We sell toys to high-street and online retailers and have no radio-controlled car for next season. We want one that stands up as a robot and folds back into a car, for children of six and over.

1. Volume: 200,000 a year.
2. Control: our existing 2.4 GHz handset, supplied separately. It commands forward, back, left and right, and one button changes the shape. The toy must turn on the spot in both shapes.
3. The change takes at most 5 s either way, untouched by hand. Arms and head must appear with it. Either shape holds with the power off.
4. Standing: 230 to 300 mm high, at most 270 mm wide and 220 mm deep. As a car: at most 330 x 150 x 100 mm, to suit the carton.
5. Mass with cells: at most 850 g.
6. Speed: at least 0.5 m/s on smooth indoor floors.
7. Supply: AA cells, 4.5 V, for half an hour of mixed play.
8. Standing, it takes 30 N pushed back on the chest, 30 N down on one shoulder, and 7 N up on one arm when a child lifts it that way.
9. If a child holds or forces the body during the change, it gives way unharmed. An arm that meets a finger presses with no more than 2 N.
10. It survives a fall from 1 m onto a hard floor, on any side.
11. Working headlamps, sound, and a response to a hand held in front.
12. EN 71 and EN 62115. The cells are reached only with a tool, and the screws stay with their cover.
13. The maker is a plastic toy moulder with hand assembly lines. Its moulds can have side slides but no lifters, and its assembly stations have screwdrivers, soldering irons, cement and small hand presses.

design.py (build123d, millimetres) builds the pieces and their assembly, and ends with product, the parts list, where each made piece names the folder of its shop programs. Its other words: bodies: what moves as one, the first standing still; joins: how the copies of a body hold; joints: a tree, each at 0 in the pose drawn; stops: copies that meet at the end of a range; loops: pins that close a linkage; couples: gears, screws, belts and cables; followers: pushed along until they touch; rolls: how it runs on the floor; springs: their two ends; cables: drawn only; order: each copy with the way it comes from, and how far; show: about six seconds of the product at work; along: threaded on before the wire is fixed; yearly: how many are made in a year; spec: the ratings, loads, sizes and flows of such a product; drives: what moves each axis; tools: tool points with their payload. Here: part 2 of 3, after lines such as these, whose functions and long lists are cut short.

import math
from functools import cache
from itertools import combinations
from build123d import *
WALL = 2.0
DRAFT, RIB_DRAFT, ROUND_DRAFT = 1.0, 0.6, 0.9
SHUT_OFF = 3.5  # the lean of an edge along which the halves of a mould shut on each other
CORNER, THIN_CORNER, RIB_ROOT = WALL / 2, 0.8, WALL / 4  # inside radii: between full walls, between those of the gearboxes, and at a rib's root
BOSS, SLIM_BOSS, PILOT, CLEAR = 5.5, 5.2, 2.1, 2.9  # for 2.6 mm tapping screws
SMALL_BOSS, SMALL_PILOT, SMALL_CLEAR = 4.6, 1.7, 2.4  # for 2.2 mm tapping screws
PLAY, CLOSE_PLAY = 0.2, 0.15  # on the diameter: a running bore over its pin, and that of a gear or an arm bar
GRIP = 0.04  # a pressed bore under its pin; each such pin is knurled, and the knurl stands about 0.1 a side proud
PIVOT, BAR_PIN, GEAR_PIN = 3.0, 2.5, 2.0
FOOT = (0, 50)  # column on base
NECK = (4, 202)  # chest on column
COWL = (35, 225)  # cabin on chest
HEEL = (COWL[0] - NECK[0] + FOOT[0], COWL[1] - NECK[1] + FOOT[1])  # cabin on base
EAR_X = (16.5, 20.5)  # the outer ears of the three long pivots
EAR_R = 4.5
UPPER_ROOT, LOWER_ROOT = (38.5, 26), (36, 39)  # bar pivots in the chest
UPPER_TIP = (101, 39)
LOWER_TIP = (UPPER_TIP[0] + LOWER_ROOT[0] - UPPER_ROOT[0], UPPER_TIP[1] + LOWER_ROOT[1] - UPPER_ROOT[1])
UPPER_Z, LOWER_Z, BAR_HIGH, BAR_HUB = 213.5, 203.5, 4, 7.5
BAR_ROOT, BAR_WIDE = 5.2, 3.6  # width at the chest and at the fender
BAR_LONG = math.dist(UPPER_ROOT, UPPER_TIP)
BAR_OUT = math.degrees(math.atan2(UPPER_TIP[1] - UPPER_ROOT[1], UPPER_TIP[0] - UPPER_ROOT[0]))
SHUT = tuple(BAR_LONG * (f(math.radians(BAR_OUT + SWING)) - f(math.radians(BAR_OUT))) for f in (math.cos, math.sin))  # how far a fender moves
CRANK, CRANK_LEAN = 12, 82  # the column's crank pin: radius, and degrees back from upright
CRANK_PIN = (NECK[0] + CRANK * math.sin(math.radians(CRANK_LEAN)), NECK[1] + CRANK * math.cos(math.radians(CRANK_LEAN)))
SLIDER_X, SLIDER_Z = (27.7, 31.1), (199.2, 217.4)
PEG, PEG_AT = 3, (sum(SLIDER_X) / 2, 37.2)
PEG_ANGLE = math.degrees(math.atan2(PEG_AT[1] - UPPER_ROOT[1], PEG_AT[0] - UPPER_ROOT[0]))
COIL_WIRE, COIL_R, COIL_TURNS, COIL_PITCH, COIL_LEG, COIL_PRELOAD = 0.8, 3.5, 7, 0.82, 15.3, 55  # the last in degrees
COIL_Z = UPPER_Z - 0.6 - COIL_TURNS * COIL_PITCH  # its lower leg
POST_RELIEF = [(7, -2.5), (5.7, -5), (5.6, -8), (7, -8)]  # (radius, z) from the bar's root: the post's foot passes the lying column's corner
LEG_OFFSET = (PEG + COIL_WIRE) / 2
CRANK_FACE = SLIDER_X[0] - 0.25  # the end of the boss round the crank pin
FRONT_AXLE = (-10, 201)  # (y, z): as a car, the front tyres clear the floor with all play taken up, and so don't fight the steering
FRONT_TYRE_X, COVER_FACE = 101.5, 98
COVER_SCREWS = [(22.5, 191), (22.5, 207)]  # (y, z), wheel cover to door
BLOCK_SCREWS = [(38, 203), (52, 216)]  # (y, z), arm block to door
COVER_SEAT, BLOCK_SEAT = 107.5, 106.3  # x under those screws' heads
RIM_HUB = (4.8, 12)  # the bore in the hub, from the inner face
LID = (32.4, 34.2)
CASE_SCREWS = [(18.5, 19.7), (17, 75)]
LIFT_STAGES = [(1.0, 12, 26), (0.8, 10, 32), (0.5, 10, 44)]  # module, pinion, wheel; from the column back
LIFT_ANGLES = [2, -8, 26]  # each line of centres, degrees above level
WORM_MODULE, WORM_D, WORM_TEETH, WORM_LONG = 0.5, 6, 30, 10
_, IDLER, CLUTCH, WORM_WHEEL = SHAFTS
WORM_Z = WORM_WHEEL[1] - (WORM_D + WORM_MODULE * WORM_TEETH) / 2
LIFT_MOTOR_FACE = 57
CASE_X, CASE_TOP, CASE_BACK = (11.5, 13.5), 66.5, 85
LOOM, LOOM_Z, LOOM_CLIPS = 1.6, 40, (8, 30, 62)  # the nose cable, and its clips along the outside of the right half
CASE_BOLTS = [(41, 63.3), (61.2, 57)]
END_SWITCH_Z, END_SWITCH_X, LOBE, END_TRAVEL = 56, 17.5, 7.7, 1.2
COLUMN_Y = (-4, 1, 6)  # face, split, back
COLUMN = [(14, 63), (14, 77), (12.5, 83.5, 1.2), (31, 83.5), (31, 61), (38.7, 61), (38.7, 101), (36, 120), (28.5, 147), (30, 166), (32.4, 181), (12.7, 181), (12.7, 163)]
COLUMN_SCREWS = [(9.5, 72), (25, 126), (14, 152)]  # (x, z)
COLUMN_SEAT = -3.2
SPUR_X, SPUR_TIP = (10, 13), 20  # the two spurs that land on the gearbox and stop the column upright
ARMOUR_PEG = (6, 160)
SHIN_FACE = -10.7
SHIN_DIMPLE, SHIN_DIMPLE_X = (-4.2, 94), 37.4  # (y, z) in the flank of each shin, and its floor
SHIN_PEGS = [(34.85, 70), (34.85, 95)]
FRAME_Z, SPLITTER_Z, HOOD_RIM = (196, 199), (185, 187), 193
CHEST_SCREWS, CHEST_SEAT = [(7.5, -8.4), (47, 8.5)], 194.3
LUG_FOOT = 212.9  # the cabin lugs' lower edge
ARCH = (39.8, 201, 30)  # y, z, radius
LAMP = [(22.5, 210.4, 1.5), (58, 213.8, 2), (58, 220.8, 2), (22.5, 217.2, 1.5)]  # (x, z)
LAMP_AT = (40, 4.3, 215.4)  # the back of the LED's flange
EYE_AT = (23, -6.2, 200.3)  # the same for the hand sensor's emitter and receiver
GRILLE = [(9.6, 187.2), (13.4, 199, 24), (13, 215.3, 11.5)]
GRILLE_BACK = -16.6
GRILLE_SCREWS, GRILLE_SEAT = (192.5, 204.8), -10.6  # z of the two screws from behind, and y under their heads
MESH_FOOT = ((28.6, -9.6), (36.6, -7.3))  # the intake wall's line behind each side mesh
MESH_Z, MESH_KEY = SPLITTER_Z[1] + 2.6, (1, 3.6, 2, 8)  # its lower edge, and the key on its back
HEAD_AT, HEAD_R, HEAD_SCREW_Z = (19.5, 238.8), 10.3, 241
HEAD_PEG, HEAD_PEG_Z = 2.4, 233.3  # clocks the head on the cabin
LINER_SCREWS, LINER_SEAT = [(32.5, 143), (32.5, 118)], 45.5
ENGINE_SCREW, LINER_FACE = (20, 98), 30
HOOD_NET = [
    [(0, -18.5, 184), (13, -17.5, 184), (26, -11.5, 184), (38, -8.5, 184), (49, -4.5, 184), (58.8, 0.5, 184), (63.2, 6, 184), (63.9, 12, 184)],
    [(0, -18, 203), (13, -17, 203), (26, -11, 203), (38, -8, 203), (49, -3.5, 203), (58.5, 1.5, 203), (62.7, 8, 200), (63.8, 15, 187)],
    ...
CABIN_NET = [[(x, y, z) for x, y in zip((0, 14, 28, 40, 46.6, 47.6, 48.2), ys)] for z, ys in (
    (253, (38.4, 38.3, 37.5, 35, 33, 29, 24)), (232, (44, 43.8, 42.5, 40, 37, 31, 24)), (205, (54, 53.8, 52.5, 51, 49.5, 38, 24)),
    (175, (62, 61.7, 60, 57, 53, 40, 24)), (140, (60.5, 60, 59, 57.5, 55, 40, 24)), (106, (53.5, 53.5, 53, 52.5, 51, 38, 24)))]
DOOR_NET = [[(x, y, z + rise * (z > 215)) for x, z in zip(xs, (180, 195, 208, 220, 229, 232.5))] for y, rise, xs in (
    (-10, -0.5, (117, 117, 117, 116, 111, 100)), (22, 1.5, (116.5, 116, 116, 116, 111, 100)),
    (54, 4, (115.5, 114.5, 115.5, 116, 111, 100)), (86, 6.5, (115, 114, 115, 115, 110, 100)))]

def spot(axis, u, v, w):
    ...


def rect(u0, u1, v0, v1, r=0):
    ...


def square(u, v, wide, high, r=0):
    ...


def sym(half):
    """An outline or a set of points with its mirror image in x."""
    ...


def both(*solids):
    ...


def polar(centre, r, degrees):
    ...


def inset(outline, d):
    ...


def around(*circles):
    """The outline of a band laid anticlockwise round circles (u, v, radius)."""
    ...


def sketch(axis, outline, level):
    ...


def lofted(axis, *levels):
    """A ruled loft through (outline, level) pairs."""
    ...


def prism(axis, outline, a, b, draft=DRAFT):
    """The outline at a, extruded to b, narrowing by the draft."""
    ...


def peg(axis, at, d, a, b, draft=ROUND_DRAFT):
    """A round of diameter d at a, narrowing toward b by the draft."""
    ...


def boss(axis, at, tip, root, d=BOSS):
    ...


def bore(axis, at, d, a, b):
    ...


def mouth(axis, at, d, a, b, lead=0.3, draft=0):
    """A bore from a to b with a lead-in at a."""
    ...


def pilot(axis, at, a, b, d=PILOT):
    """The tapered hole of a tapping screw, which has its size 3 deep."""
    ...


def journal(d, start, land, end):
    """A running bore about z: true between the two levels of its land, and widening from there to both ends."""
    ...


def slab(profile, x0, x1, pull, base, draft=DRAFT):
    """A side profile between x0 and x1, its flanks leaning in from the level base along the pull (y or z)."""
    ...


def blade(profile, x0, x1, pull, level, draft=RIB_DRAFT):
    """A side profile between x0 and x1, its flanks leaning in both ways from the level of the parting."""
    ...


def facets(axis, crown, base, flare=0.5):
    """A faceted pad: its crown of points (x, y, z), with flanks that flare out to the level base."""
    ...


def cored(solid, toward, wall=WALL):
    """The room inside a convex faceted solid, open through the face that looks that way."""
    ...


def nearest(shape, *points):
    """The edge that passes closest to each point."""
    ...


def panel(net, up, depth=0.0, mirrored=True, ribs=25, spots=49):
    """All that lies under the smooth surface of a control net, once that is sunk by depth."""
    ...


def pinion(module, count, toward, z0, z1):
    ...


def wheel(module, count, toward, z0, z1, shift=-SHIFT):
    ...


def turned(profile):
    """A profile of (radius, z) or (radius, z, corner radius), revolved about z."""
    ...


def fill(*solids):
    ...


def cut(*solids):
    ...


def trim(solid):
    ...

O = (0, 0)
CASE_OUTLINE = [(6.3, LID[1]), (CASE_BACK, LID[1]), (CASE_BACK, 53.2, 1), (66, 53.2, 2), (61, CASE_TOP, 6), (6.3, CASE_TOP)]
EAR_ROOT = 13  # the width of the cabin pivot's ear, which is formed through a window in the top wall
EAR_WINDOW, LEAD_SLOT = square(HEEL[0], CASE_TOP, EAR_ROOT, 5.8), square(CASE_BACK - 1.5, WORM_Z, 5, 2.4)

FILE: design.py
def lift_case(through):
    """The left half as it lies at +x. The bolts pass through one half and bite in the other."""
    x0, x1 = CASE_X
    room = prism("x", [(0, LID[1] + 1.6), (82.2, LID[1] + 1.6), (82.2, 51.6), (64.8, 51.6, 2), (59.9, CASE_TOP - 1.6, 4.4), (0, CASE_TOP - 1.6)], -0.1, x0, RIB_DRAFT)
    room = room.fillet(THIN_CORNER, room.faces().sort_by(Axis.X)[-1].edges())
    with BuildPart() as case:
        fill(prism("x", CASE_OUTLINE, 0, x1, RIB_DRAFT))
        fill(prism("x", square(HEEL[0], END_SWITCH_Z + 2.3, 11, 7.4), x1 - 1, x1 + 6, RIB_DRAFT))  # cradle for the end switch
        fillet(case.edges(Select.NEW), RIB_ROOT)
        cut(room, prism("x", square(HEEL[0], END_SWITCH_Z + 5, 8.1, 10), x1, x1 + 7, -RIB_DRAFT))
        fill(prism("x", around((*FOOT, 5), (9, 39, 0), (9, 58, 0)), x0, x1), boss("x", FOOT, 9.8, x0 + 1, 8))
        cut(prism("x", EAR_WINDOW, x0, -0.1, -SHUT_OFF))
        fill(prism("x", around((*HEEL, EAR_R), *[(HEEL[0] + k * EAR_ROOT / 2, CASE_TOP - 0.5, 0) for k in (-1, 1)]), x0, x1), boss("x", HEEL, EAR_X[0] - 0.3, x1 - 1, 7))
        # Cradle for a 130 motor
        cradle = prism("x", rect(LIFT_MOTOR_FACE - 1.6, LIFT_MOTOR_FACE - 0.2, LID[1] + 1, WORM_Z + 5), 0, x0 + 0.5, -RIB_DRAFT)
        fill(cradle, prism("x", rect(70, 71.4, LID[1] + 1, 52.2), 6.7, x0 + 0.5, -RIB_DRAFT))
        fillet(nearest(case, (x0, LIFT_MOTOR_FACE - 1.7, WORM_Z)), RIB_ROOT)  # the motor seats on the other side
        cut(prism("x", LEAD_SLOT, 8.8, -0.1, -SHUT_OFF))
        cut(bore("y", (0, WORM_Z), 6.1, 50, 60), bore("y", (0, WORM_Z), 10.1, 80, 86), bore("y", (0, WORM_Z), 20.2, 68, 73) & prism("x", rect(60, 80, WORM_Z - 7.6, WORM_Z + 7.6), 6, 12, 0))
        for at, d in ((IDLER, BAR_PIN + 0.05), (CLUTCH, PIVOT + PLAY), (WORM_WHEEL, GEAR_PIN + 0.05)):
            fill(boss("x", at, x1 + 1.8, x1 - 1, 6))
            cut(mouth("x", at, d, x0, x1 + 0.7))
        for at in CASE_BOLTS:
            fill(boss("x", at, 0, x0 + 1))
            cut(peg("x", at, CLEAR + 0.4, -1, x1 + 1) if through else pilot("x", at, 0, x0))
        cut(bore("x", FOOT, PIVOT - GRIP if through else PIVOT + 0.05, 5, 20), bore("x", HEEL, PIVOT + PLAY, 5, 20))
        for x, y in CASE_SCREWS:  # slotted feet
            fill(prism("x", rect(y - 4.5, y + 4.5, LID[1], LID[1] + 2.35), 0, x + 3.5, RIB_DRAFT) - room)
            cut(prism("z", around((x, y, CLEAR / 2), (x + 8, y, CLEAR / 2 + 0.2)), LID[1] - 1, LID[1] + 3, 0))
        if not through:
            fill(*[prism("x", square(y, LOOM_Z + k * (LOOM / 2 + 0.65), 3, 1.3), x1 - 1, x1 + 2.6, RIB_DRAFT) for y in LOOM_CLIPS for k in (-1, 1)])
    return case.part


def make_lift_case_left():
    return lift_case(True)


def make_lift_case_right():
    return mirror(lift_case(False), Plane.YZ)


def make_lift_gear():
    module, _, count = LIFT_STAGES[0]
    y0, y1 = COLUMN_Y[0] + WALL + 0.1, COLUMN_Y[2] - WALL - 0.1
    with BuildPart() as gear:
        fill(wheel(module, count, LIFT_ANGLES[0], 0.5, 6.5))
        cut(prism("z", [polar(O, r, LIFT_ANGLES[0] + k * 360 / count) for r, k in ((11.45, 8), (11.45, 6), (11.45, 4), (17, 4), (17, 8))], 0, 7, 0))  # no teeth under the column
        fill(prism("z", rect(y0, y1, 9, 32, 1), 0.5, 4.7, RIB_DRAFT))  # the tang that the column's halves grip
        cut(peg("z", O, 18.5, 6.6, 3.6, 3) - boss("z", O, 6.7, 3, 7))
        cut(mouth("z", O, PIVOT + CLOSE_PLAY, 6.5, 0))
    return gear.part


GEAR_END = CASE_X[0] - 0.3
IDLER_STEP = 7.2
WORM_FACE = 1.8  # half the worm wheel's width
GATE_SUNK = 0.6


def gate_notch():
    """The pocket in a hub's end, which keeps the gate's vestige off the case."""
    return prism("z", rect(0, 4, -1.3, 1.3), GEAR_END - GATE_SUNK, GEAR_END + 1, -10)


def make_lift_idler():
    with BuildPart() as gear:
        fill(pinion(*LIFT_STAGES[0][:2], LIFT_ANGLES[0] + 180, -0.2, IDLER_STEP), wheel(*LIFT_STAGES[1][::2], LIFT_ANGLES[1], IDLER_STEP, GEAR_END - 0.2))
        cut(peg("z", O, 20.5, GEAR_END, GEAR_END - 2, 3))
        fill(boss("z", O, -GEAR_END, 0.5, 5.4), boss("z", O, GEAR_END, IDLER_STEP + 0.5, 5.4))
        cut(journal(BAR_PIN + CLOSE_PLAY, -GEAR_END, (-0.2, GEAR_END - 1), GEAR_END), gate_notch())
    return gear.part


# The slipping clutch: the pinion is fast on its shaft, and the large wheel, whose teeth are lightly loaded, rides back over the dogs.
# Acetal on nylon, greased: with ramps of 39 degrees and 26 N of spring it lets go at about 0.7 N m on the column when the motor drives, and at 0.9 when a hand forces it.
CLUTCH_FACE, CLUTCH_HUB, CLUTCH_RIM, CLUTCH_COLLAR = 1, 10.4, (-6.8, -3.8), 1 - GEAR_END
DOGS, DOG_HIGH, DOG_R, DOG_FOOT, DOG_TOP = 6, 0.7, 3.2, (5.1, 21), (4.75, 8)  # the last two: outer radius, and degrees from its middle
CLUTCH_TRAVEL = DOG_HIGH + 0.3
SPRING_WIRE, SPRING_OUTER, SPRING_FITTED, SPRING_FREE, SPRING_COILS = 0.8, 6.8, 9.4, 16, 5


def dogs(z0, z1, phase):
    """The ring of ramped teeth on one face of the slipping clutch."""
    plan = lambda r, half: [polar(O, DOG_R, -half), polar(O, r, -half), polar(O, r, half), polar(O, DOG_R, half)]
    dog = lofted("z", (plan(*DOG_FOOT), z0), (plan(*DOG_TOP), z1))
    return [dog.rotate(Axis.Z, phase + k * 360 / DOGS) for k in range(DOGS)]


def make_clutch_wheel():
    seat, sleeve, end = CLUTCH_COLLAR + SPRING_FITTED, SPRING_OUTER - 2 * SPRING_WIRE - 0.5, CLUTCH_COLLAR + CLUTCH_TRAVEL
    with BuildPart() as gear:
        fill(wheel(*LIFT_STAGES[2][::2], LIFT_ANGLES[2], *CLUTCH_RIM), peg("z", O, CLUTCH_HUB, CLUTCH_RIM[1], CLUTCH_FACE), *dogs(CLUTCH_FACE, CLUTCH_FACE + DOG_HIGH, 0))
        cut(boss("z", O, seat, CLUTCH_RIM[0] - 1, SPRING_OUTER + 0.4))
        fill(boss("z", O, end, seat + 0.5, sleeve))
        cut(journal(PIVOT + CLOSE_PLAY, end, (end + 0.5, CLUTCH_FACE - 0.5), CLUTCH_FACE))
    return gear.part


def make_clutch_pinion():
    face = CLUTCH_FACE + DOG_HIGH
    with BuildPart() as gear:
        fill(peg("z", O, CLUTCH_HUB, face, face + 1.7, 2), pinion(*LIFT_STAGES[1][:2], LIFT_ANGLES[1] + 180, face + 1.7, GEAR_END), *dogs(face, CLUTCH_FACE, 180 / DOGS))
        cut(mouth("z", O, PIVOT - 0.75 * GRIP, face, GEAR_END + 1))  # the filled nylon stretches less
    return gear.part


def make_worm_wheel():
    start = CLUTCH_RIM[0] - CLUTCH_TRAVEL - 1
    with BuildPart() as gear:
        fill(wheel(WORM_MODULE, WORM_TEETH, -90, -WORM_FACE, WORM_FACE, 0), pinion(*LIFT_STAGES[2][:2], LIFT_ANGLES[2] + 180, start, -WORM_FACE))
        fill(boss("z", O, -GEAR_END, start + 0.5, 3.8), boss("z", O, GEAR_END, 1, 4.6))
        cut(journal(GEAR_PIN + CLOSE_PLAY, -GEAR_END, (-7, 3), GEAR_END), gate_notch())
    return gear.part


# ======== Column
def column_half(face):
    """One tray of the column, from the split to that face."""
    split = COLUMN_Y[1]
    way = math.copysign(1, face - split)
    return prism("y", sym(COLUMN), split, face), prism("y", inset(sym(COLUMN), WALL), split - way * 0.1, face - way * WALL)


SHIN = [(31.3, 61.3), (38.4, 61.3), (38.4, 101), (36, 113), (28, 109.5), (31.3, 97)]
TANG_SLOT, CHEEK_X, GEAR_HOOD_R = rect(0.3, 4.9, 60, 68), (7, 9.5), 11
GEAR_HOOD = [(0, 63), (0, 45.6), (-14, 44.2), (-14, 63)]
LOOM_NOTCHES = [(-10.3, 63, 4.4), (-22.2, 181, 2.6)]  # x, z and width where the lamp cable enters and leaves


def make_column_front():
    face, split, _ = COLUMN_Y
    tray, room = column_half(face)
    knee = facets("y", [(15, -6, 107), (27, -7.5, 107), (15.5, -6.2, 112), (21, -7.6, 115), (27, -7.5, 113)], face + WALL, 0.6)
    shin_cap = facets("y", [(30, -9.6, 105), (36, -9.6, 105), (28.7, -9.6, 109.6), (35.4, -9.6, 112.6), (35.1, -5, 116.4), (28.9, -5, 114)], face + WALL, 0.3)
    drum = lambda r: bore("x", FOOT, 2 * r, -11, 11)
    with BuildPart() as front:
        fill(tray, *both(prism("y", SHIN, face + 1, SHIN_FACE)))
        fill(*both(knee, shin_cap))
        fill(facets("y", sym([(7.5, -6, 103), (7.5, -6, 109), (7, -4.8, 112.5)]), face + 1, 0.4), facets("y", sym([(5, -5.6, 116), (6.5, -5.6, 126)]), face + 1, 0.5))  # belt blocks
        fill(facets("y", sym([(6.3, -5.4, 128.2), (6.3, -5.6, 130.2)]), face + 1, 0.4))
        cut(prism("y", sym([(0, 119.5), (3.2, 124)]), -6, -5, 10))
        fill(facets("y", sym([(0, -5.2, 91), (4.5, -5.2, 95), (4.5, -5.2, 99.5)]), face + 1, 0.4), prism("y", sym([(0, 86), (8.5, 93), (8.5, 95), (0, 88)]), face + 1, face - 0.7, 5))  # chevrons
        cut(*[prism("y", rect(-7, 7, z, z + 1.1), face - 0.1, face + 0.4, 15) for z in (68, 71.5, 75, 78.5, 82)])
        cut(prism("y", rect(-0.55, 0.55, 75.5, 85.6), face - 0.1, face + 0.45, 15), *both(bore("x", SHIN_DIMPLE, 2.5, SHIN_DIMPLE_X, 40)))
        cut(room, *both(prism("y", inset(SHIN, WALL), face + WALL + 0.5, SHIN_FACE + WALL), cored(knee, (0, 1, 0)), cored(shin_cap, (0, 1, 0))))
        # Foot: two cheeks and the hood over the gears
        cheek = around((*FOOT, 4.5), (split - 0.1, 62.8, 0), (split - 0.1, 64, 0), (face, 64, 0), (-8, 56, 0), (-9, 48, 0))
        fill(*both(blade(cheek, *CHEEK_X, "y", FOOT[0])))
        fill(drum(GEAR_HOOD_R) & blade(GEAR_HOOD, -CHEEK_X[1], 0.1, "y", FOOT[0], SHUT_OFF))
        cut(drum(GEAR_HOOD_R - WALL) & prism("y", rect(-CHEEK_X[0] - 0.3, 1, 30, 70), 5, -12, RIB_DRAFT))
        fill(prism("y", rect(-9.3, 0.1, 60, 64), 0, face), prism("y", rect(-9.3, 9.3, 63.2, 67.2), face + 1, face - 2))  # the ledge backs the gear's tang
        cut(bore("x", FOOT, PIVOT + PLAY, -12, 12), prism("y", TANG_SLOT, split + 1, face + WALL, RIB_DRAFT))
        for at in COLUMN_SCREWS:
            fill(*both(boss("y", at, split - 0.2, face + 1, 8.2)))  # sockets for the back's bosses, which key the halves together
            cut(*both(boss("y", at, face + 2.6, split + 1, SLIM_BOSS + CLOSE_PLAY)))
            cut(*both(bore("y", at, 5.3, face - 1, COLUMN_SEAT), bore("y", at, CLEAR, face, split)))
        cut(*both(bore("y", ARMOUR_PEG, 3, face - 1, split), *[mouth("y", at, 2.5, SHIN_FACE, face - 1) for at in SHIN_PEGS]))
    return front.part


def make_column_back():
    face, split, back = COLUMN_Y
    tray, room = column_half(back)
    with BuildPart() as rear:
        fill(tray)
        cut(room)
        for profile in ([(split, 179.4), (back - 1, 179.4), (back - 1, 160), (back + 0.3, 160), (back + 3, 181), (NECK[0] + 3, 199), (split, 199)], around((*NECK, EAR_R), (*CRANK_PIN, 3.2))):  # neck posts, with the crank
            fill(*both(blade(profile, *EAR_X, "y", split)))
        ribs = ((-27, 84.5, 118), (-16, 84.5, 134), (-9, 134, 162), (-5, 126, 162), (-0.6, 111, 162), (5.8, 111, 162), (9, 111, 162), (19.8, 84.5, 164), (27, 84.5, 118))  # x, z from, z to; the cable winds between them
        fill(*[prism("y", rect(x - 0.7, x + 0.7, low, top), back - 1, split + 0.2) for x, low, top in ribs])
        fill(*both(*[prism("y", square(x, 171.5, 1.4, 17), back - 1, split + 0.2) for x in (EAR_X[0] + 0.7, EAR_X[1] - 0.7)]))  # ribs under the posts
        fill(*both(peg("x", CRANK_PIN, 6.1, EAR_X[1] - 1, CRANK_FACE)))
        fill(*both(slab([(back - 0.5, CASE_TOP - 0.1), (SPUR_TIP, CASE_TOP + 0.05), (SPUR_TIP, CASE_TOP + 4), (back + 7, 84), (back + 0.4, 106), (back - 0.5, 106.1)], *SPUR_X, "y", back - 0.5, RIB_DRAFT)))
        cut(*both(mouth("x", CRANK_PIN, BAR_PIN - GRIP, CRANK_FACE, 10)), bore("x", NECK, PIVOT - GRIP, 10, 25), bore("x", NECK, PIVOT + 0.05, -25, -10))
        fill(*[prism("y", rect(x, x + 1.4, 64, 82), back - 1, split) for x in (-1.2, 5)])  # guides for the gear's tang
        fill(*[prism("y", rect(x - 0.8, x + 0.8, low, 112), back - 1, split + 0.1) for x, low in ((-9, 75), (-0.6, 81), (5.8, 81), (9, 75))])  # ribs through the waist
        fill(*both(prism("y", square(*COLUMN_SCREWS[0], 7, 3.6), back - 1, split)))
        cut(prism("y", TANG_SLOT, split - 1, back - WALL, RIB_DRAFT))
        for at in COLUMN_SCREWS:
            fill(*both(boss("y", at, face + 2.6, back - 1, SLIM_BOSS)))
            cut(*both(pilot("y", at, face + 2.6, back - 0.65)))
        cut(*[prism("y", square(*notch, 5), split - 1, split + 2.6, RIB_DRAFT) for notch in LOOM_NOTCHES])
    return rear.part


def piston(a, b, d, y):
    """A half-sunk round rod on the armour, between two (x, z)."""
    start, way = spot("y", *a, y), spot("y", *b, y) - spot("y", *a, y)
    side = Vector(way.Z, 0, -way.X).normalized() * (d / 2)
    rod = Solid.make_cylinder(d / 2, way.length, Plane(start, x_dir=(0, 1, 0), z_dir=way))
    return rod + prism("y", [(p.X, p.Z) for p in (start + side, start + way + side, start + way - side, start - side)], y, COLUMN_Y[0], -3)


def head_room():
    """The room behind the armour for the stowed head"""
    return prism("y", rect(-12.5, 12.5, 162.8, 190), COLUMN_Y[0] + 1, -8.5, SHUT_OFF)


def make_armour():
    base, back = COLUMN_Y[0], (0, 1, 0)
    torso = facets("y", sym([(8, -14.3, 171.5), (22, -11.5, 158), (21, -10.5, 147), (9, -11, 138), (0, -15, 157)]), base, 1.6)
    breast = facets("y", [(13.4, -12.8, 179.8), (9, -14.5, 174), (27.5, -8.5, 167.8), (31.5, -6.8, 160.6), (26, -9.5, 154), (22, -12.3, 163), (15, -13.8, 175)], base, 0.7)
    thigh = facets("y", [(21.6, -10.3, 145), (26, -9.3, 146.5), (28.3, -5.5, 147), (36.4, -5, 121), (31.6, -9.3, 118), (22.9, -10.5, 117.5), (10, -6.5, 115), (9.3, -6.5, 131)], base, 0.5)
    with BuildPart() as armour:
        fill(torso, *both(breast, thigh))
        fill(facets("y", sym([(5.8, -16.3, 175.3), (7, -16.5, 171.6)]), base, 0.8))  # collar
        fill(facets("y", sym([(0, -16.8, 166.5), (7, -15.8, 164), (13, -14.8, 158.6), (7, -15.5, 150), (0, -17.8, 158)]), base, 0.7))  # breast jewel
        fill(facets("y", sym([(5.6, -16.4, 148), (4.7, -16, 143.8)]), base, 0.6))  # belt
        fill(*both(facets("y", [(5.4, -16.2, 148), (4.3, -15.8, 143.6), (9.3, -12.8, 136.5), (11.5, -13.3, 141)], base, 0.5), facets("y", [(9.5, -12.6, 136.8), (11.3, -13.1, 141), (21, -11.6, 147.8), (21, -11.2, 144.5)], base, 0.4)))
        vent = facets("y", sym([(4.4, -14.3, 144), (4.4, -14.3, 142.8), (6.5, -6.2, 131.7)]), base, 0.4)
        fill(vent, *[facets("y", [(x * 0.75 + e, -14.9, 142.6) for e in (-0.25, 0.25)] + [(x * 1.1 + e, -6.9, 131.9) for e in (-0.3, 0.3)], base, 0.25) for x in (-4.4, -2.2, 0, 2.2, 4.4)])
        for a, b, d, y in (((10, 169), (19, 160), 4.4, -13), ((17, 162), (18.6, 160.4), 5.6, -12.6), ((19.6, 159.4), (21.2, 157.8), 5.6, -12), ((20.5, 158.5), (26.5, 152.5), 5, -11), ((15, 154), (21, 147.5), 2.6, -12.6)):
            fill(*both(piston(a, b, d, y)))
        fill(*both(facets("y", [(21.8, -11, 144.6), (25.8, -10, 146), (31.3, -10, 118.2), (23.1, -11.2, 117.8), (22.5, -11.5, 131), (28.8, -10.5, 132.5)], base, 0.3)))  # thigh stripe
        fill(*both(facets("y", [(x, y, z + e) for x, y, z in ((22.5, -11.9, 127.2), (29.2, -10.8, 130.2), (32.3, -5.6, 132.4)) for e in (0, 0.7)], base, 0.3)))  # ridge across it
        fill(*both(facets("y", [(6.2, -15.2, 150.8), (9, -15, 154), (14.6, -13, 146.8), (12.2, -13.2, 144.2)], base, 0.3)))  # the jewel's two points
        cut(*both(prism("y", [(27.4, 164), (29.6, 165.6), (31.8, 161.8), (29.4, 160.4)], -12, -6.8, 3)))  # notch in each breast plate
        for top, low in ((143.5, 138.5), (137, 130), (128.5, 118.5)):  # lapped plates inside the thighs
            fill(*both(facets("y", [(21.3, -10.5, top), (21.6, -11.1, low), (9.8, -7.4, max(low - 11, 115.3)), (9.6, -6.8, top - 12)], base, 0.2)))
        fill(*both(facets("y", [(10, -6.8, 116), (14.2, -7.6, 116), (12.8, -6.8, 106), (10.8, -6.6, 105)], base, 0.3)))  # knee points
        fill(*both(facets("y", [(11, -6, 105.6), (27.6, -7.2, 105.6), (29.3, -7.2, 99), (17.5, -6.4, 99), (11, -6, 101.3)], base, 0.3), facets("y", [(18.3, -5.8, 99.5), (29, -6.6, 99.5), (30.2, -6.6, 91), (22, -6, 91), (18.5, -5.6, 94.5)], base, 0.3)))
        cut(cored(torso, back), *both(cored(breast, back), cored(thigh, back)))
        cut(head_room(), prism("y", rect(-5.6, 5.6, 168, 173.8), base + 1, -13.6))
        fill(*both(peg("y", ARMOUR_PEG, 2.95, base + 2, -13.5, -RIB_DRAFT)))
    return armour.part


@cache
def make_shin_strip_left():
    with BuildPart() as strip:
        fill(prism("y", inset(SHIN, 0.5), SHIN_FACE, SHIN_FACE - WALL, 12))
        fill(*[peg("y", at, 2.45, SHIN_FACE, SHIN_FACE + 3) for at in SHIN_PEGS])
    return strip.part


def make_shin_strip_right():
    return mirror(make_shin_strip_left(), Plane.YZ)


# ======== Chest
def make_chest_frame():
    z0, z1 = FRAME_Z
    pad = COVER_FACE + SHUT[0] - 0.05  # the shut fender's front stop
    outline = [(3.2, GRILLE_SEAT + 0.3), (4.2, -11.3), (11.5, -11.3, 1), (18, -6.1), (30, -6.1), (34, -3.2), (51, 4, 1), (51, 12, 1), (41.6, 13), (41.6, 17), (pad, 18.8), (pad, 21.6), (41.6, 22.6), (41.6, 28.5), (39.3, 31), (39.3, 42.3, 3),
               (32.7, 42.3, 3), (32.7, 22), (22.6, 22), (22.6, 0.2, 1.2), (16.2, 0.2), (16.2, 3), (12.3, 3), (12.3, -3)]
    lug = [(-4.5, z0), (NECK[0] + 4.2, z0), (NECK[0] + 4, NECK[1] + 4, 3.9), (NECK[0] - 3, NECK[1] + 4, 3)]
    ledge = COIL_Z - COIL_WIRE / 2 - 0.15
    with BuildPart() as frame:
        fill(prism("z", sym(outline), z0, z1))
        fill(*both(slab(lug, 12.3, EAR_X[0] - 0.3, "z", z0, RIB_DRAFT)))
        cut(bore("x", NECK, PIVOT + PLAY, -18, 18))
        fill(*both(prism("z", rect(12.5, 29.5, -6, -4.3), z0, z0 - 4)))  # ribs that bridge the notches for the column's posts
        fill(*both(prism("z", rect(SLIDER_X[0] - 2.1, SLIDER_X[0] - 0.1, 8, 21.8), z1 - 1, z1 + 1.3), prism("z", rect(SLIDER_X[1] + 0.1, SLIDER_X[1] + 1.9, 8, 21.8), z1 - 1, z1 + 3)))  # the sliders' channels
        fill(*both(prism("z", [(35, 8), (37, 8), (39.3, 24), (37.3, 24)], z1 - 1, ledge - 0.5), prism("z", [(34, 23), (39, 25), (39, 38), (34, 38)], z1 - 1, LOWER_Z - 0.8)))
        fill(*both(boss("z", (UPPER_ROOT[0] - 0.4, UPPER_ROOT[1]), ledge, z0, 6.8)))  # the arm spring's seat
        for at, top in ((UPPER_ROOT, UPPER_Z), (LOWER_ROOT, LOWER_Z)):
            fill(*both(boss("z", at, top - 0.2, z0 + 0.5, 5.4)))
            cut(*both(mouth("z", at, BAR_PIN - GRIP, top - 0.2, z0 - 1), boss("z", at, top - 6.2, z0 - 1, 2.7)))
        cut(*both(*[bore("z", at, CLEAR, z0 - 1, z1 + 1) for at in CHEST_SCREWS]))
    return frame.part


def make_arm_slider():
    """Its x is the toy's y from the crank pin, its y the height above its foot. It drops over the crank pin, and its peg between the spring's legs."""
    high, reach, half = SLIDER_Z[1] - SLIDER_Z[0], PEG_AT[1] - CRANK_PIN[0], (SLIDER_X[1] - SLIDER_X[0]) / 2
    sill, lintel = COIL_Z - 1.6 - SLIDER_Z[0], UPPER_Z + 0.2 - SLIDER_Z[0]  # the spring's legs swing between these
    outline = [(-3.5, 0, 0.5), (12, 0, 0.5), (12, 2.5), (3.3, sill), (3.3, lintel, 1), (reach + 2, lintel), (reach + 2, high, 0.5), (-1.3, high, 1), (-3.5, high - 3.6, 2)]
    slot = (BAR_PIN + PLAY) / 2
    with BuildPart() as slider:
        fill(prism("z", outline, 0, half), prism("z", outline, 0, -half))
        fill(bore("y", (reach, 0), PEG, lintel + 1, sill + 1), peg("y", (reach, 0), PEG, sill + 1, sill - 0.4, 30))
        fork = sym([(slot + 0.6, -0.5), (slot, 0.8), (slot, NECK[1] + CRANK + slot + 0.2 - SLIDER_Z[0], 1.2)])
        cut(*[prism("z", fork, 0, far, -DRAFT) for far in (-3, 3)])
    return slider.part


@cache
def make_arm_spring_left():
    """Its legs point along x, the lower one at z = 0. Its close coils are drawn as the ring that they fill"""
    r, high, bend = COIL_WIRE / 2, COIL_TURNS * COIL_PITCH, COIL_R + LEG_OFFSET
    with BuildPart() as spring:
        fill(turned(rect(COIL_R - r - 0.02, COIL_R + r + 0.02, -r - 0.02, high + r + 0.02, r)))
        for side, z in ((1, 0), (-1, high)):
            with BuildLine() as leg:
                knee = RadiusArc((COIL_R, 0, z), (bend, side * LEG_OFFSET, z), side * LEG_OFFSET)
                Line(knee @ 1, (COIL_LEG, side * LEG_OFFSET, z))
            with BuildSketch(Plane((COIL_LEG, side * LEG_OFFSET, z), z_dir=(1, 0, 0))):
                Circle(r)
            sweep(path=leg.line)
    return spring.part


def make_arm_spring_right():
    return mirror(make_arm_spring_left(), Plane.XZ)


@cache
def hood(depth=0.0):
    return panel(HOOD_NET, (0, 0, 1), depth)


HOOD_OPENING = sym([(9.5, -7), (14.9, -1.5), (14.9, 12.5), (25.5, 18.5, 20), (36.5, 28, 20), (44, 42, 40), (49, 56), (50, 68, 1.2), (66, 55), (66, 80)])
FRONT_ARCH = [(ARCH[0] - ARCH[2] - 1.3, 180), (ARCH[0] - ARCH[2] + 1.8, ARCH[1] + ARCH[2], ARCH[2]), (90, ARCH[1] + ARCH[2]), (90, 180)]  # its leg leans, as the mould shuts along it
FIN_ROOT = [(44, -5.3), (48, -3.7), (52, -1.8), (55.5, 0.3), (58.5, 2.7), (61.2, 5.6), (62.2, 7.4), (62.2, 10)]
CHEEK = [(15, 190), (15, 204), (22.5, 211.5), (58, 215), (66, 213), (66, 190)]  # (x, z) of the swell under each lamp
BUMPER = [(33.5, 190), (33.5, 203.9), (44, 206.2), (55, 208.2), (66, 210.5), (66, 190)]
HOOD_MOUTH = sym([(44, 180), (39, HOOD_RIM), (32.6, 203.3, 2), (12.6, 203.3), (12.2, 214.5, 10.8)])


GATE_ROOM = 0.5  # a lens stops this much short of its window's inner end, where its gate's vestige stands


def lamp_window(shrink=0.0, short=0.0):
    outline = [(x + short, z + short / 10, r) if x < LAMP_AT[0] else (x, z, r) for x, z, r in LAMP]
    return prism("y", inset(outline, shrink), 11, -14, -DRAFT)


def make_hood():
    with BuildPart() as shell:
        fill(hood() & prism("z", rect(-70, 70, -30, 70), HOOD_RIM, 250, 0))
        for outline, proud in ((CHEEK, 0.4), (BUMPER, 0.9)):
            fill(*both(hood(-proud) & prism("y", outline, 20, -20, RIB_DRAFT) & prism("z", rect(0, 70, -30, 30), HOOD_RIM, 250, 0)))
        for z, out in ((202, 2.2), (196.5, 3.3)):  # the two fins on each corner
            edge = [(x + out * k, y - out * k, z) for (x, y), k in zip(FIN_ROOT, (0, 0.5, 0.75, 0.8, 0.8, 0.75, 0.7, 0.7))]
            fill(*both(facets("z", edge + [(x - 1.3, y + 1, z + 4.5) for x, y in FIN_ROOT], HOOD_RIM, 0.25)))
        fill(hood(-0.5) & prism("z", rect(-0.8, 0.8, -15.5, 0), 214, 232, 2))  # centre crease
        cut(hood(WALL))
        # Cross ribs and the walls of the sliders' channels, filleted to the skin
        walls = [rect(SLIDER_X[0] - 1.5, SLIDER_X[0] + 0.7, 12.6, 18.4), rect(SLIDER_X[1] - 0.7, SLIDER_X[1] + 1.5, 4, 20.4)]
        ribs = prism("z", rect(EAR_X[1] - 1, 60, 11.3, 12.9), SLIDER_Z[1] + 0.6, 236, -RIB_DRAFT) + [prism("z", wall, SLIDER_Z[1] - 1.8, 232, -RIB_DRAFT) for wall in walls]
        fill(*both(ribs & hood(WALL / 2)))
        fillet(shell.edges(Select.NEW), RIB_ROOT)
        cut(*both(prism("z", rect(SLIDER_X[0] - 0.1, SLIDER_X[1] + 0.1, 3, 25), SLIDER_Z[1] + 0.2, SLIDER_Z[1] - 2, -3)))
        cut(prism("z", HOOD_OPENING, 215, 250, 0), prism("y", HOOD_MOUTH, -30, -1, 0), *both(prism("x", FRONT_ARCH, 44, 70, 0), lamp_window() - ribs))
        cut(*both(*[prism("z", [(46, y), (53, y + 1.5), (53, y + 4.5), (46, y + 3)], 226, 250, 0) for y in (20, 26.5, 33, 39.5)]))  # louvres
        # Cabin lugs, which run on to the nose as ribs over the cranks, their ties, and screw bosses
        over_crank = [polar(NECK, CRANK + 4.3, a) for a in (140, 120, 100, 80, 60, 42)]
        lug = [*over_crank, (COWL[0] - 5, LUG_FOOT), (COWL[0] + 3.2, COWL[1] - 4), (COWL[0] + 3.35, COWL[1] + 3.3, 3.25), (COWL[0] - 3, COWL[1] + 3.3, 2), (COWL[0] - 8, 223), (19, 222.4), (16, 224.4),
               (13, 224.6), (4, 223), (-4, 220), (-9, 216), (-11, 212.5)]
        fill(*both(blade(lug, EAR_X[0] + 0.3, EAR_X[1], "z", COWL[1]) & (hood(WALL / 2) + prism("z", rect(0, 30, 15, 45), 200, 240, 0))))
        cut(bore("x", COWL, PIVOT - GRIP, 10, 25), bore("x", COWL, PIVOT + 0.05, -25, -10))
        fill(prism("z", square(0, CHEST_SCREWS[0][1], 2 * EAR_X[0] + 2, 1.6), 208, 230, -RIB_DRAFT) & hood(WALL / 2))  # backs the bridge over the grille
        brace = prism("z", [(9.6, -7.7), (15.4, -1.9), (17.4, -1.9), (17.4, -2.8), (11.8, -8.6), (9.6, -8.6)], 213, 230, -RIB_DRAFT)  # ties it to the lugs, round the opening's corners
        fill(*both((brace - bore("x", NECK, 2 * (CRANK + 4.2), EAR_X[0] - 0.5, 30)) & hood(WALL / 2)))
        for at, top in zip(CHEST_SCREWS, (216, 217)):
            fill(*both(boss("z", at, FRAME_Z[1], 235, SLIM_BOSS) & hood(WALL / 2)))
            cut(*both(pilot("z", at, FRAME_Z[1], top)))
    return shell.part


@cache
def make_lens_left():
    x, y, z = LAMP_AT
    with BuildPart() as lens:
        fill(hood(-0.4) & lamp_window(0.09, GATE_ROOM))
        cut(lamp_window(0.9, GATE_ROOM) - hood(-0.1))  # leaves the bezel standing
        for k in range(4):  # the four lamp cells
            cut(prism("y", square(29 + 7.8 * k, 214.4 + 0.78 * k, 5.6, 3.6, 0.6), 11, -14, -DRAFT) - hood(0.3))
        cut(hood(WALL))
        fill(boss("y", (x, z), y - 1, -6, 5.2) & hood(WALL / 2))  # socket for a 3 mm LED
        cut(bore("y", (x, z), 3.05, y, y - 5.3) & hood(1.2))
    return lens.part


def make_lens_right():
    return mirror(make_lens_left(), Plane.YZ)

def splitter_pins():
    """The holes through the intake wall, from the front: for the hand sensor, the side meshes' keys and the grille's bosses."""
    (u0, u1, v0, v1), start = MESH_KEY, -60
    pocket = prism("y", rect(MESH_FOOT[0][0] + u0 - 0.1, MESH_FOOT[0][0] + u1 - 0.1, MESH_Z + v0 - 0.05, MESH_Z + v1 + 0.05), -6.4, start, 0)
    bosses = [bore("y", (0, z), SMALL_BOSS + 0.2, start, GRILLE_SEAT - WALL) + bore("y", (0, z), SMALL_CLEAR, start, GRILLE_SEAT + 0.2) for z in GRILLE_SCREWS]
    return [*both(bore("y", EYE_AT[::2], 3.05, start, EYE_AT[1] - 1), pocket), *bosses]


def make_splitter():
    z0, z1 = SPLITTER_Z
    plate = [(13, -21.5, 8), (38, -13.5), (52, -9, 20), (68.5, 3, 1.5), (61, 8.5), (52, 8.5), (52, 13, 2), (42, 13, 2), (34, 0), (26, -3.5), (13, -3)]
    wall = [(11.5, -13.6), (20, -11), MESH_FOOT[0], MESH_FOOT[1], (38, -6.4)]
    with BuildPart() as splitter:
        fill(prism("z", sym(plate), z0, z1))
        fill(prism("z", sym(wall + [(x - 0.4, y + WALL) for x, y in wall[::-1]]), z1 - 1, 203, RIB_DRAFT) & prism("y", inset(HOOD_MOUTH, 0.2), -30, 0, 0))
        for top, out in ((191.5, 1.2), (196, 0.6)):  # the steps in each intake
            line = [*wall[:2], (27.6, -9.8)]
            fill(*both(prism("z", [(x, y - out) for x, y in line] + [(x, y + 1) for x, y in line[::-1]], z1 - 1, top, RIB_DRAFT)))
        fill(prism("z", rect(-9, 9, GRILLE_BACK, -14.8), z1 - 1, 189.5, RIB_DRAFT))
        fill(prism("z", [(-4.3, -13.65), (4.3, -13.65), (2.9, GRILLE_SEAT + 0.13), (-2.9, GRILLE_SEAT + 0.13)], z1 - 1, GRILLE_SCREWS[1] + 3.6, RIB_DRAFT))  # carries the grille
        for at in CHEST_SCREWS:  # hollow posts
            fill(*both(boss("z", at, FRAME_Z[0], z1 - 1, 7.8)))
            cut(*both(boss("z", at, CHEST_SEAT, z0 - 1, 5.3), bore("z", at, CLEAR, z0, 200)))
        fill(*both(prism("z", around((51.5, 1, 1.4), (55, 4, 1.4)), z1 - 1, HOOD_RIM)))  # struts under the bumper
        fill(*both(prism("z", rect(EYE_AT[0] - 2.7, EYE_AT[0] + 2.7, -9.3, EYE_AT[1] - 1.1), 202.9, z1 - 1, -RIB_DRAFT)))
        cut(*splitter_pins())
    return splitter.part


def weave(outline, face, pitch):
    field = Face(sketch("y", outline, face))
    box = field.bounding_box()
    spots = [((i + j % 2 / 2) * pitch, box.min.Z + j * pitch / 2) for i in range(-8, 9) for j in range(int(2 * box.size.Z / pitch) + 1)]
    return [prism("y", [polar(at, pitch * 0.4, a) for a in (0, 90, 180, 270)], face - 0.01, face + pitch / 20, 77) for at in spots if field.is_inside(spot("y", *at, face))]


def make_grille():
    outline, face = sym(GRILLE), GRILLE_BACK - 1.9
    with BuildPart() as grille:
        fill(prism("y", outline, GRILLE_BACK, face - 1, 6))
        cut(prism("y", inset(outline, 1.4), face - 1.1, face, 12))
        cut(*weave(inset(outline, 2.5), face, 2))
        fill(prism("y", square(0, 210, 7.3, 3.4, 1.65), face + 0.6, face - 0.7, 10))  # plain badge
        fill(prism("y", sym([(2.3, 187.9), (0, 192.6)]), face + 0.6, face - 0.7, 10))
        for z in GRILLE_SCREWS:
            fill(boss("y", (0, z), GRILLE_SEAT - WALL, GRILLE_BACK - 0.5, SMALL_BOSS))
            cut(pilot("y", (0, z), GRILLE_SEAT - WALL, GRILLE_BACK - 1, SMALL_PILOT))
    return grille.part


@cache
def make_side_mesh_left():
    """Its back lies on y = 0, from the inner lower corner."""
    outline = [(0.2, 0, 0.8), (8.2, 0, 0.8), (3, 11, 1), (0.2, 11, 0.8)]
    with BuildPart() as mesh:
        fill(prism("y", outline, 0, -1.9, 4), prism("y", rect(*MESH_KEY), 0, 1.2, 17))
        cut(prism("y", inset(outline, 0.9), -2, -1.4, 10))
        cut(*weave(inset([p[:2] for p in outline], 1.75), -1.4, 1.5))
    return mesh.part


def make_side_mesh_right():
    return mirror(make_side_mesh_left(), Plane.YZ)


# ======== Arms
def bar(knee):
    """A tapered bar along x from its chest pivot, cranked sideways at the knee, with a tall hub and an eye."""
    ends = [(0, 0), *([knee] if knee else []), (BAR_LONG, 0)]
    half = lambda at: (BAR_ROOT + (BAR_WIDE - BAR_ROOT) * at[0] / BAR_LONG) / 2
    with BuildPart() as link:
        fill(*[prism("z", around((*a, half(a)), (*b, half(b))), 0, BAR_HIGH) for a, b in zip(ends, ends[1:])])
        fill(peg("z", O, 6, 0, BAR_HUB), peg("z", ends[-1], 6, 0, BAR_HIGH))
        if knee:
            lever = prism("z", rect(0, 6.8, -PEG / 2, PEG / 2, 0.3), 0, 3.2)
            post = prism("z", [(4.2, -PEG / 2, 1.3), (6.8, -PEG / 2, 0.3), (6.8, PEG / 2, 0.3), (4.2, PEG / 2, 1.3)], 0, COIL_Z - 0.6 - UPPER_Z, RIB_DRAFT)
            post -= prism("y", POST_RELIEF, -PEG, PEG, 0)
            fill((lever + post).rotate(Axis.Z, PEG_ANGLE - BAR_OUT))  # the post that the spring pinches
        cut(*[mouth("z", at, BAR_PIN + CLOSE_PLAY, top, -1) for at, top in ((O, BAR_HUB), (ends[-1], BAR_HIGH))])
    return link.part


@cache
def make_upper_bar_left():
    return bar((37, 3.6))


def make_upper_bar_right():
    return mirror(make_upper_bar_left(), Plane.XZ)


def make_lower_bar():
    return bar(None)


JAWS = [(UPPER_Z + BAR_HIGH + 0.25, UPPER_TIP[1] - 5.5, UPPER_TIP[1] + 6), (LOWER_Z + BAR_HIGH + 0.25, UPPER_TIP[1] - 5.5, LOWER_TIP[1] + 5), (LOWER_Z - 4.25, LOWER_TIP[1] - 5, LOWER_TIP[1] + 5)]  # z, y from, y to
JAW_HIGH = (4, UPPER_Z - LOWER_Z - BAR_HIGH - 0.5, 4)


@cache
def make_arm_block_left():
    back = BLOCK_SEAT + 2
    with BuildPart() as block:
        fill(prism("x", rect(JAWS[0][1] - 0.3, JAWS[2][2] + 0.3, JAWS[2][0] - 0.3, JAWS[0][0] + 4.3, 1), back, BLOCK_SEAT))
        for (z, y0, y1), high, (first, last) in zip(JAWS, JAW_HIGH, ((UPPER_TIP, UPPER_TIP), (UPPER_TIP, LOWER_TIP), (LOWER_TIP, LOWER_TIP))):
            plan = [(back, y0 - 1), (first[0] - 0.5, y0 - 1), (first[0] - 3, y0 + 3), (last[0] - 3, y1 - 5), (last[0] - 2.8, y1 - 2), (last[0] - 1, y1 + 1), (back, y1 + 1)]
            fill(prism("x", rect(y0, y1, z, z + high), BLOCK_SEAT + 0.5, last[0] - 4, RIB_DRAFT) & prism("z", plan, z - 1, z + 6, 0))
        heel = COLUMN[5][0] - SHUT[0] + 0.05
        stop = prism("x", rect(JAWS[2][2] - 2.3, JAWS[2][2] - 0.3, JAWS[1][0] + 0.5, UPPER_Z + 3), BLOCK_SEAT + 0.5, heel, RIB_DRAFT)
        fill(stop - prism("y", [(heel - 1, JAWS[1][0]), (heel + 2, JAWS[1][0]), (heel - 1, JAWS[1][0] + 5)], 50, 60, 0))  # the shut fender's rear stop, on the column's flank
        for at, top, low in ((UPPER_TIP, JAWS[0][0] + 4, JAWS[1][0]), (LOWER_TIP, JAWS[1][0] + JAW_HIGH[1], JAWS[2][0])):
            cut(bore("z", at, BAR_PIN - GRIP, top + 1, low - 1))
        cut(*[bore("x", at, SMALL_CLEAR, BLOCK_SEAT - 1, back + 1) for at in BLOCK_SCREWS])
    return block.part


def make_arm_block_right():
    return mirror(make_arm_block_left(), Plane.YZ)


def wheel_arch(r, low=170):
    y, z = FRONT_AXLE
    return [(y - r, low), (y + r, low), (y + r, z + r, r), (y - r, z + r, r)]


LIP = (114.8, 116.8, 27.6)  # x from, x to, radius
COVER_FOOT = 184.7
COVER_FLANGE = [(10, 185.8), (27, 185.8, 2), (27, 211.7, 2), (10, 211.7)]
COVER_RIBS, COVER_RIB_THICK = (187, 199, 210.5), 1.8  # z of the ribs that carry the flange
GUSSET_TOP, GUSSET_Y = COVER_FACE + 3.5, (15.5, 25.5)  # x up to which each rib climbs the arch, and y between which it slopes down to the flange


def behind_flange():
    return prism("x", inset(COVER_FLANGE, -1), COVER_SEAT + 2, 120, -SHUT_OFF) - prism("x", wheel_arch(LIP[2] + 0.5), COVER_SEAT, 121, SHUT_OFF)


def wheel_room():
    return lofted("x", (wheel_arch(21.8, 160), COVER_FACE + WALL), (wheel_arch(23.1, 160), COVER_FACE + 3.2), (wheel_arch(24.1, 160), LIP[1] + 0.1))


@cache
def make_wheel_cover_left():
    y, z = FRONT_AXLE
    inner = COVER_FACE
    with BuildPart() as cover:
        fill(lofted("x", (wheel_arch(24.6), inner), (wheel_arch(25.8), LIP[1])))
        fillet(cover.faces().sort_by(Axis.X)[0].edges().sort_by(Axis.Z)[1:], 3.2)
        fill(prism("x", wheel_arch(LIP[2]), LIP[0], LIP[1], 10))
        # Fist: palm, four fingers, wrist and three knuckle plates
        fill(facets("x", [(95.8, y + a, z + b) for a, b in ((-6.5, -8), (-6.5, 4.8), (7, 4.8), (10, 0), (7, -8))], inner + 1, 0.6))
        fill(*[facets("x", [(96.9, y + a, z + b + e) for a in (-17, -6) for e in (0, 2)], inner + 1, 0.6) for b in (-10.5, -6.7, -2.9, 0.9)])
        fill(facets("x", [(96.8, y + a, z + b) for a in (9, 17) for b in (-7, 3)], inner + 1, 0.5))
        fill(*[facets("x", [(97.2, y + a + e, z + b) for e in (0, 3.5) for b in (8, top)], inner + 1, 0.5) for a, top in ((-9, 16.5), (-2, 19), (5, 16.5))])
        # Flange for the door, on three ribs that run on past its screws as gussets
        fill(prism("x", COVER_FLANGE, COVER_SEAT + 2, COVER_SEAT) - prism("x", wheel_arch(LIP[2] + 0.55), 100, 120, 0))
        gusset = prism("z", [(GUSSET_TOP, y), (GUSSET_TOP, GUSSET_Y[0]), (COVER_SEAT, GUSSET_Y[1]), (LIP[1], GUSSET_Y[1]), (LIP[1], y)], 170, 220, 0)
        for level in COVER_RIBS:
            rib = prism("x", rect(y + 15, GUSSET_Y[1] + 1, level - COVER_RIB_THICK / 2, level + COVER_RIB_THICK / 2), LIP[0], inner, RIB_DRAFT)
            fill((rib & gusset) - behind_flange() - prism("x", wheel_arch(24), 100, 120, 0))
        cut(wheel_room())
        trim(prism("x", rect(-60, 60, COVER_FOOT, 240), LIP[1] + 1, 90, RIB_DRAFT))
        cut(prism("x", rect(y - 32, y - 20, 180, 204.4), 110.5, 120, -SHUT_OFF))  # the tread shows at the front
        fill(prism("x", [(y - 29.2, 182, 0.3), (y - 24.2, 182, 0.6), (y - 24.2, 189, 0.6), (y - 26.6, 189, 0.6), (y - 26.8, 184.4, 1.5), (y - 29.2, 183, 0.3)], 108.5, 116.5, RIB_DRAFT))  # mud flap with its toe
        fill(boss("x", FRONT_AXLE, FRONT_TYRE_X + RIM_HUB[0] - 0.3, inner + 1, 6.5))
        cut(peg("x", FRONT_AXLE, 7.6, 94, inner, 3), mouth("x", FRONT_AXLE, PIVOT + PLAY, inner, 110))
        cut(*[bore("x", at, SMALL_CLEAR, COVER_SEAT - 1, COVER_SEAT + 3) for at in COVER_SCREWS])
    return cover.part


def make_wheel_cover_right():
    return mirror(make_wheel_cover_left(), Plane.YZ)


@cache
def door_skin(depth=0.0):
    return panel(DOOR_NET, (1, 0, 0), depth, mirrored=False, ribs=9, spots=25)


DOOR = [(-1, 222), (-2, 228.8, 0.8), (18, 229.9), (83, 235.9, 0.8), (70, 224, 30), (62, 208, 30), (58, 189), (23, 185), (10, 185)]
DOOR_EDGE_X = 105.5


@cache
def make_door_left():
    with BuildPart() as door:
        fill(door_skin() & prism("x", DOOR, DOOR_EDGE_X, 125, RIB_DRAFT))
        fill(facets("x", [(117.6, 21, 188), (117.4, 21, 206), (117.2, 27, 209), (117.2, 33, 205), (117.4, 36, 189.5)], 113, 0.6))  # vent panel behind the wheel
        fill(facets("x", [(116.6, 22, 211.5), (116.6, 22, 212.5), (116.2, 60, 217), (116.2, 60, 216)], 112, 0.6), facets("x", [(116.4, 38, 200), (116.4, 38, 201), (116.8, 58, 205), (116.8, 58, 204)], 112, 0.6))  # creases
        fill(facets("x", [(116.3, 47, 214.5), (116.3, 48, 214.5), (116.3, 45.5, 207), (116.3, 46.5, 207)], 112, 0.5))  # the scoop's rear edge
        fill(door_skin(-1.3) & prism("x", [(24, 223, 1.5), (49, 225, 3), (58, 230.3, 1), (27, 228, 2)], DOOR_EDGE_X + 2, 125))  # mirror blister
        fill(facets("x", [(117.6, 21, 186.2), (117.6, 21, 187.2), (120.5, 58, 190.4), (120.5, 58, 191.4)], 113, 0.35))  # sill blade
        cut(door_skin(WALL), prism("x", wheel_arch(LIP[2] + 0.2), 95, 125, 0))
        # Hollow forearm inside, and screw bosses
        fill(prism("x", rect(36, 56, 189.8, 197.5, 1), 115, 102) & door_skin(WALL / 2))
        cut(prism("x", rect(37.6, 54.4, 191.4, 195.9, 0.5), 101, 112.3))
        for screws, seat in ((COVER_SCREWS, COVER_SEAT), (BLOCK_SCREWS, BLOCK_SEAT)):
            for at in screws:
                fill(boss("x", at, seat + 2, 118, SMALL_BOSS) & door_skin(WALL / 2))
                cut(pilot("x", at, seat + 2, seat + 7.1, SMALL_PILOT))
    return door.part


def make_door_right():
    return mirror(make_door_left(), Plane.YZ)


# ======== Cabin
@cache
def roof(depth=0.0):
    return panel(CABIN_NET, (0, 1, 0), depth, ribs=17)


CABIN_PLAN = sym([(50, 111), (50, 180), (46.2, 200, 40), (41.5, 217, 40), (34.3, 230.5, 30), (24, 239.8, 30), (13.6, 244.3), (12.5, 248.8, 2)])
CABIN_EDGE = [(10, 76), (47, 76), (45, 124), (42, 126), (37, 140), (39, 186), (46, 200), (46, 209), (42, 214), (33, 228), (33, 280), (10, 280)]


def cabin_bounds():
    return prism("y", CABIN_PLAN, 30, 70, RIB_DRAFT)


def make_cabin():
    with BuildPart() as cabin:
        fill(roof() & cabin_bounds())
        cut(roof(WALL), prism("x", CABIN_EDGE, -60, 60, 0))
        # Ears for the chest pin, bosses for the liner, and the head's hollow post and socket
        fill(*both(slab(around((*COWL, 3.3), (50, COWL[1] - 6, 0), (50, COWL[1] + 6, 0)), 13.3, EAR_X[0], "y", 50, RIB_DRAFT) & roof(WALL / 2)))
        cut(bore("x", COWL, PIVOT + PLAY, -20, 20))
        for at in LINER_SCREWS:
            fill(*both(boss("y", at, LINER_SEAT + 2, 62, SMALL_BOSS) & roof(WALL / 2)))
            cut(*both(pilot("y", at, LINER_SEAT + 2, LINER_SEAT + 7.1, SMALL_PILOT)))
        post = HEAD_AT[0] + HEAD_R + 0.7
        fill(boss("y", (0, HEAD_SCREW_Z), post, 45, 7.4) & roof(WALL / 2))
        fill(boss("y", (0, HEAD_PEG_Z), post, 48, 4.8) & roof(WALL / 2))
        cut(mouth("y", (0, HEAD_PEG_Z), HEAD_PEG + 0.1, post, post + 8, draft=RIB_DRAFT))
        cut(boss("y", (0, HEAD_SCREW_Z), post + WALL, 50, 4.7), bore("y", (0, HEAD_SCREW_Z), SMALL_CLEAR, post - 1, 40))
    return cabin.part


HATCH_FACE, HATCH_STEP = 37.2, [(3, 261.6), (15, 259.6), (15, 267), (1, 267)]


def hatch_seat():
    return prism("y", rect(-20, 20, 230, 249.3), 30, 46) & roof(-0.06)


def make_hatch():
    """It rides on the cabin, and so shuts the hood over the head as the toy lies down."""
    with BuildPart() as hatch:
        fill(facets("y", sym([(13, 44.3, 237.2), (13.9, 40.6, 249), (13.7, 39.6, 260.6), (9, 39, 265.2), (0, 44.3, 237.2), (0, 39.4, 265.2)]), HATCH_FACE, 0.25))
        cut(hatch_seat())
        cut(prism("y", sym([(2.2, 248), (2.2, 261), (0, 265)]), HATCH_FACE - 0.1, HATCH_FACE + 1, 35))  # the bonnet's crease, seen from below
        cut(*both(prism("y", HATCH_STEP, HATCH_FACE - 0.1, HATCH_FACE + 0.5, 45)))
    return hatch.part


NECK_ROOM = rect(-3, 3, 226.5, 233)


def skull(r):
    return Solid.make_sphere(r, Plane((0, *HEAD_AT), x_dir=(0, 1, 0), z_dir=(0, 0, 1)))


def make_face():
    """The head rides on the cabin: it swings down into the chest as the toy lies down."""
    y = HEAD_AT[0]
    with BuildPart() as face:
        fill(skull(HEAD_R) & prism("y", rect(-20, 20, 220, 260), y, 0, 0))
        fill(facets("y", sym([(0, 8.3, 240.5), (2, 9.3, 244), (2.6, 13, 248.6), (2.6, 18, 250)]), y, 0.4))  # crest
        fill(*both(facets("y", [(0.5, 8.5, 237.6), (0.5, 8.4, 239.8), (5, 9.6, 243), (8.8, 12.5, 246), (9.6, 13, 241.5), (7.5, 11, 238.6)], y, 0.4)))  # brow horns
        fill(*both(facets("y", [(2.4, 9, 235.6), (2.6, 8.9, 236.6), (6.4, 10.5, 237.2), (6, 10.5, 235.6)], y, 0.25)))  # eyes
        fill(facets("y", sym([(0, 8.2, 235), (3.6, 9.6, 233.8), (3.2, 10.6, 229.8), (0, 9.6, 229.2)]), y, 0.4))  # mouth plate
        fill(*both(facets("y", [(5.2, 11.6, 233.8), (9.4, 14, 236), (8.8, 15, 231), (5, 13, 229.3), (3.5, 13, 231), (6, 13, 237)], y, 0.4), facets("y", [(8.4, 15.5, 234.8), (11.4, 17, 237), (11.4, 17, 243), (8.4, 15.5, 243)], y, 0.2)))  # cheeks and ears
        fill(facets("y", sym([(6, 10.5, 224.9), (6, 10.8, 227.6), (9.3, 14, 224.9), (9, 14, 227.8)]), y, 0.25), facets("y", sym([(4.5, 14.5, 227), (4.5, 14.5, 230.5)]), y, 0.3))  # collar and neck
        cut(skull(HEAD_R - WALL), prism("y", NECK_ROOM, y + 0.1, y - 3.6))
        fill(boss("y", (0, HEAD_SCREW_Z), y + 6.6, y - 8.6, SMALL_BOSS))
        cut(pilot("y", (0, HEAD_SCREW_Z), y + 6.6, y - 6, SMALL_PILOT))
    return face.part


def make_head_back():
    y = HEAD_AT[0]
    with BuildPart() as back:
        fill(skull(HEAD_R) & prism("y", rect(-20, 20, 220, 260), y, 40, 0))
        fill(facets("y", sym([(2.6, 21, 250), (2.4, 26, 248), (2.4, 27.5, 244.5)]), y, 0.4), facets("y", sym([(9.3, 30, 224.9), (9, 30, 227.8), (8, 32.5, 224.9), (8, 32.5, 227.6)]), y, 0.25), facets("y", sym([(4.5, 24.5, 227), (4.5, 24.5, 230.5)]), y, 0.3))
        fill(*both(facets("y", [(8.4, 23.5, 234.8), (11.4, 22, 237), (11.4, 22, 243), (8.4, 23.5, 243)], y, 0.2)))
        cut(skull(HEAD_R - WALL), prism("y", NECK_ROOM, y - 0.1, y + 3.6))
        fill(boss("y", (0, HEAD_SCREW_Z), y + HEAD_R + 0.7, y + 6.6, 6.4), boss("y", (0, HEAD_PEG_Z), y + HEAD_R + 3.7, y + 7.4, HEAD_PEG - 0.1))
        fill(prism("y", rect(-3.03, 3.03, NECK_ROOM[0][1] - 0.03, NECK_ROOM[0][1] + 1.8), y + 3.7, y - 3))  # the tongue that keys the face
        cut(bore("y", (0, HEAD_SCREW_Z), SMALL_CLEAR, y, 40))
    return back.part


LINER_RIM = [(70, 70), (32.6, 70), (33, 78), (38, 88), (LINER_SEAT + 2, 110), (LINER_SEAT + 2, 150), (34, 166), (34, 195), (70, 195)]


def liner_body(wall=0.0):
    """The liner's tray, with its rim not yet cut; with a wall, the room in it."""
    return slab(inset([(LINER_FACE, 78.5), (LINER_FACE, 110), (22, 123), (22, 186), (60, 187), (60, 77.5)], wall), -28.6 + wall, 28.6 - wall, "y", 60)
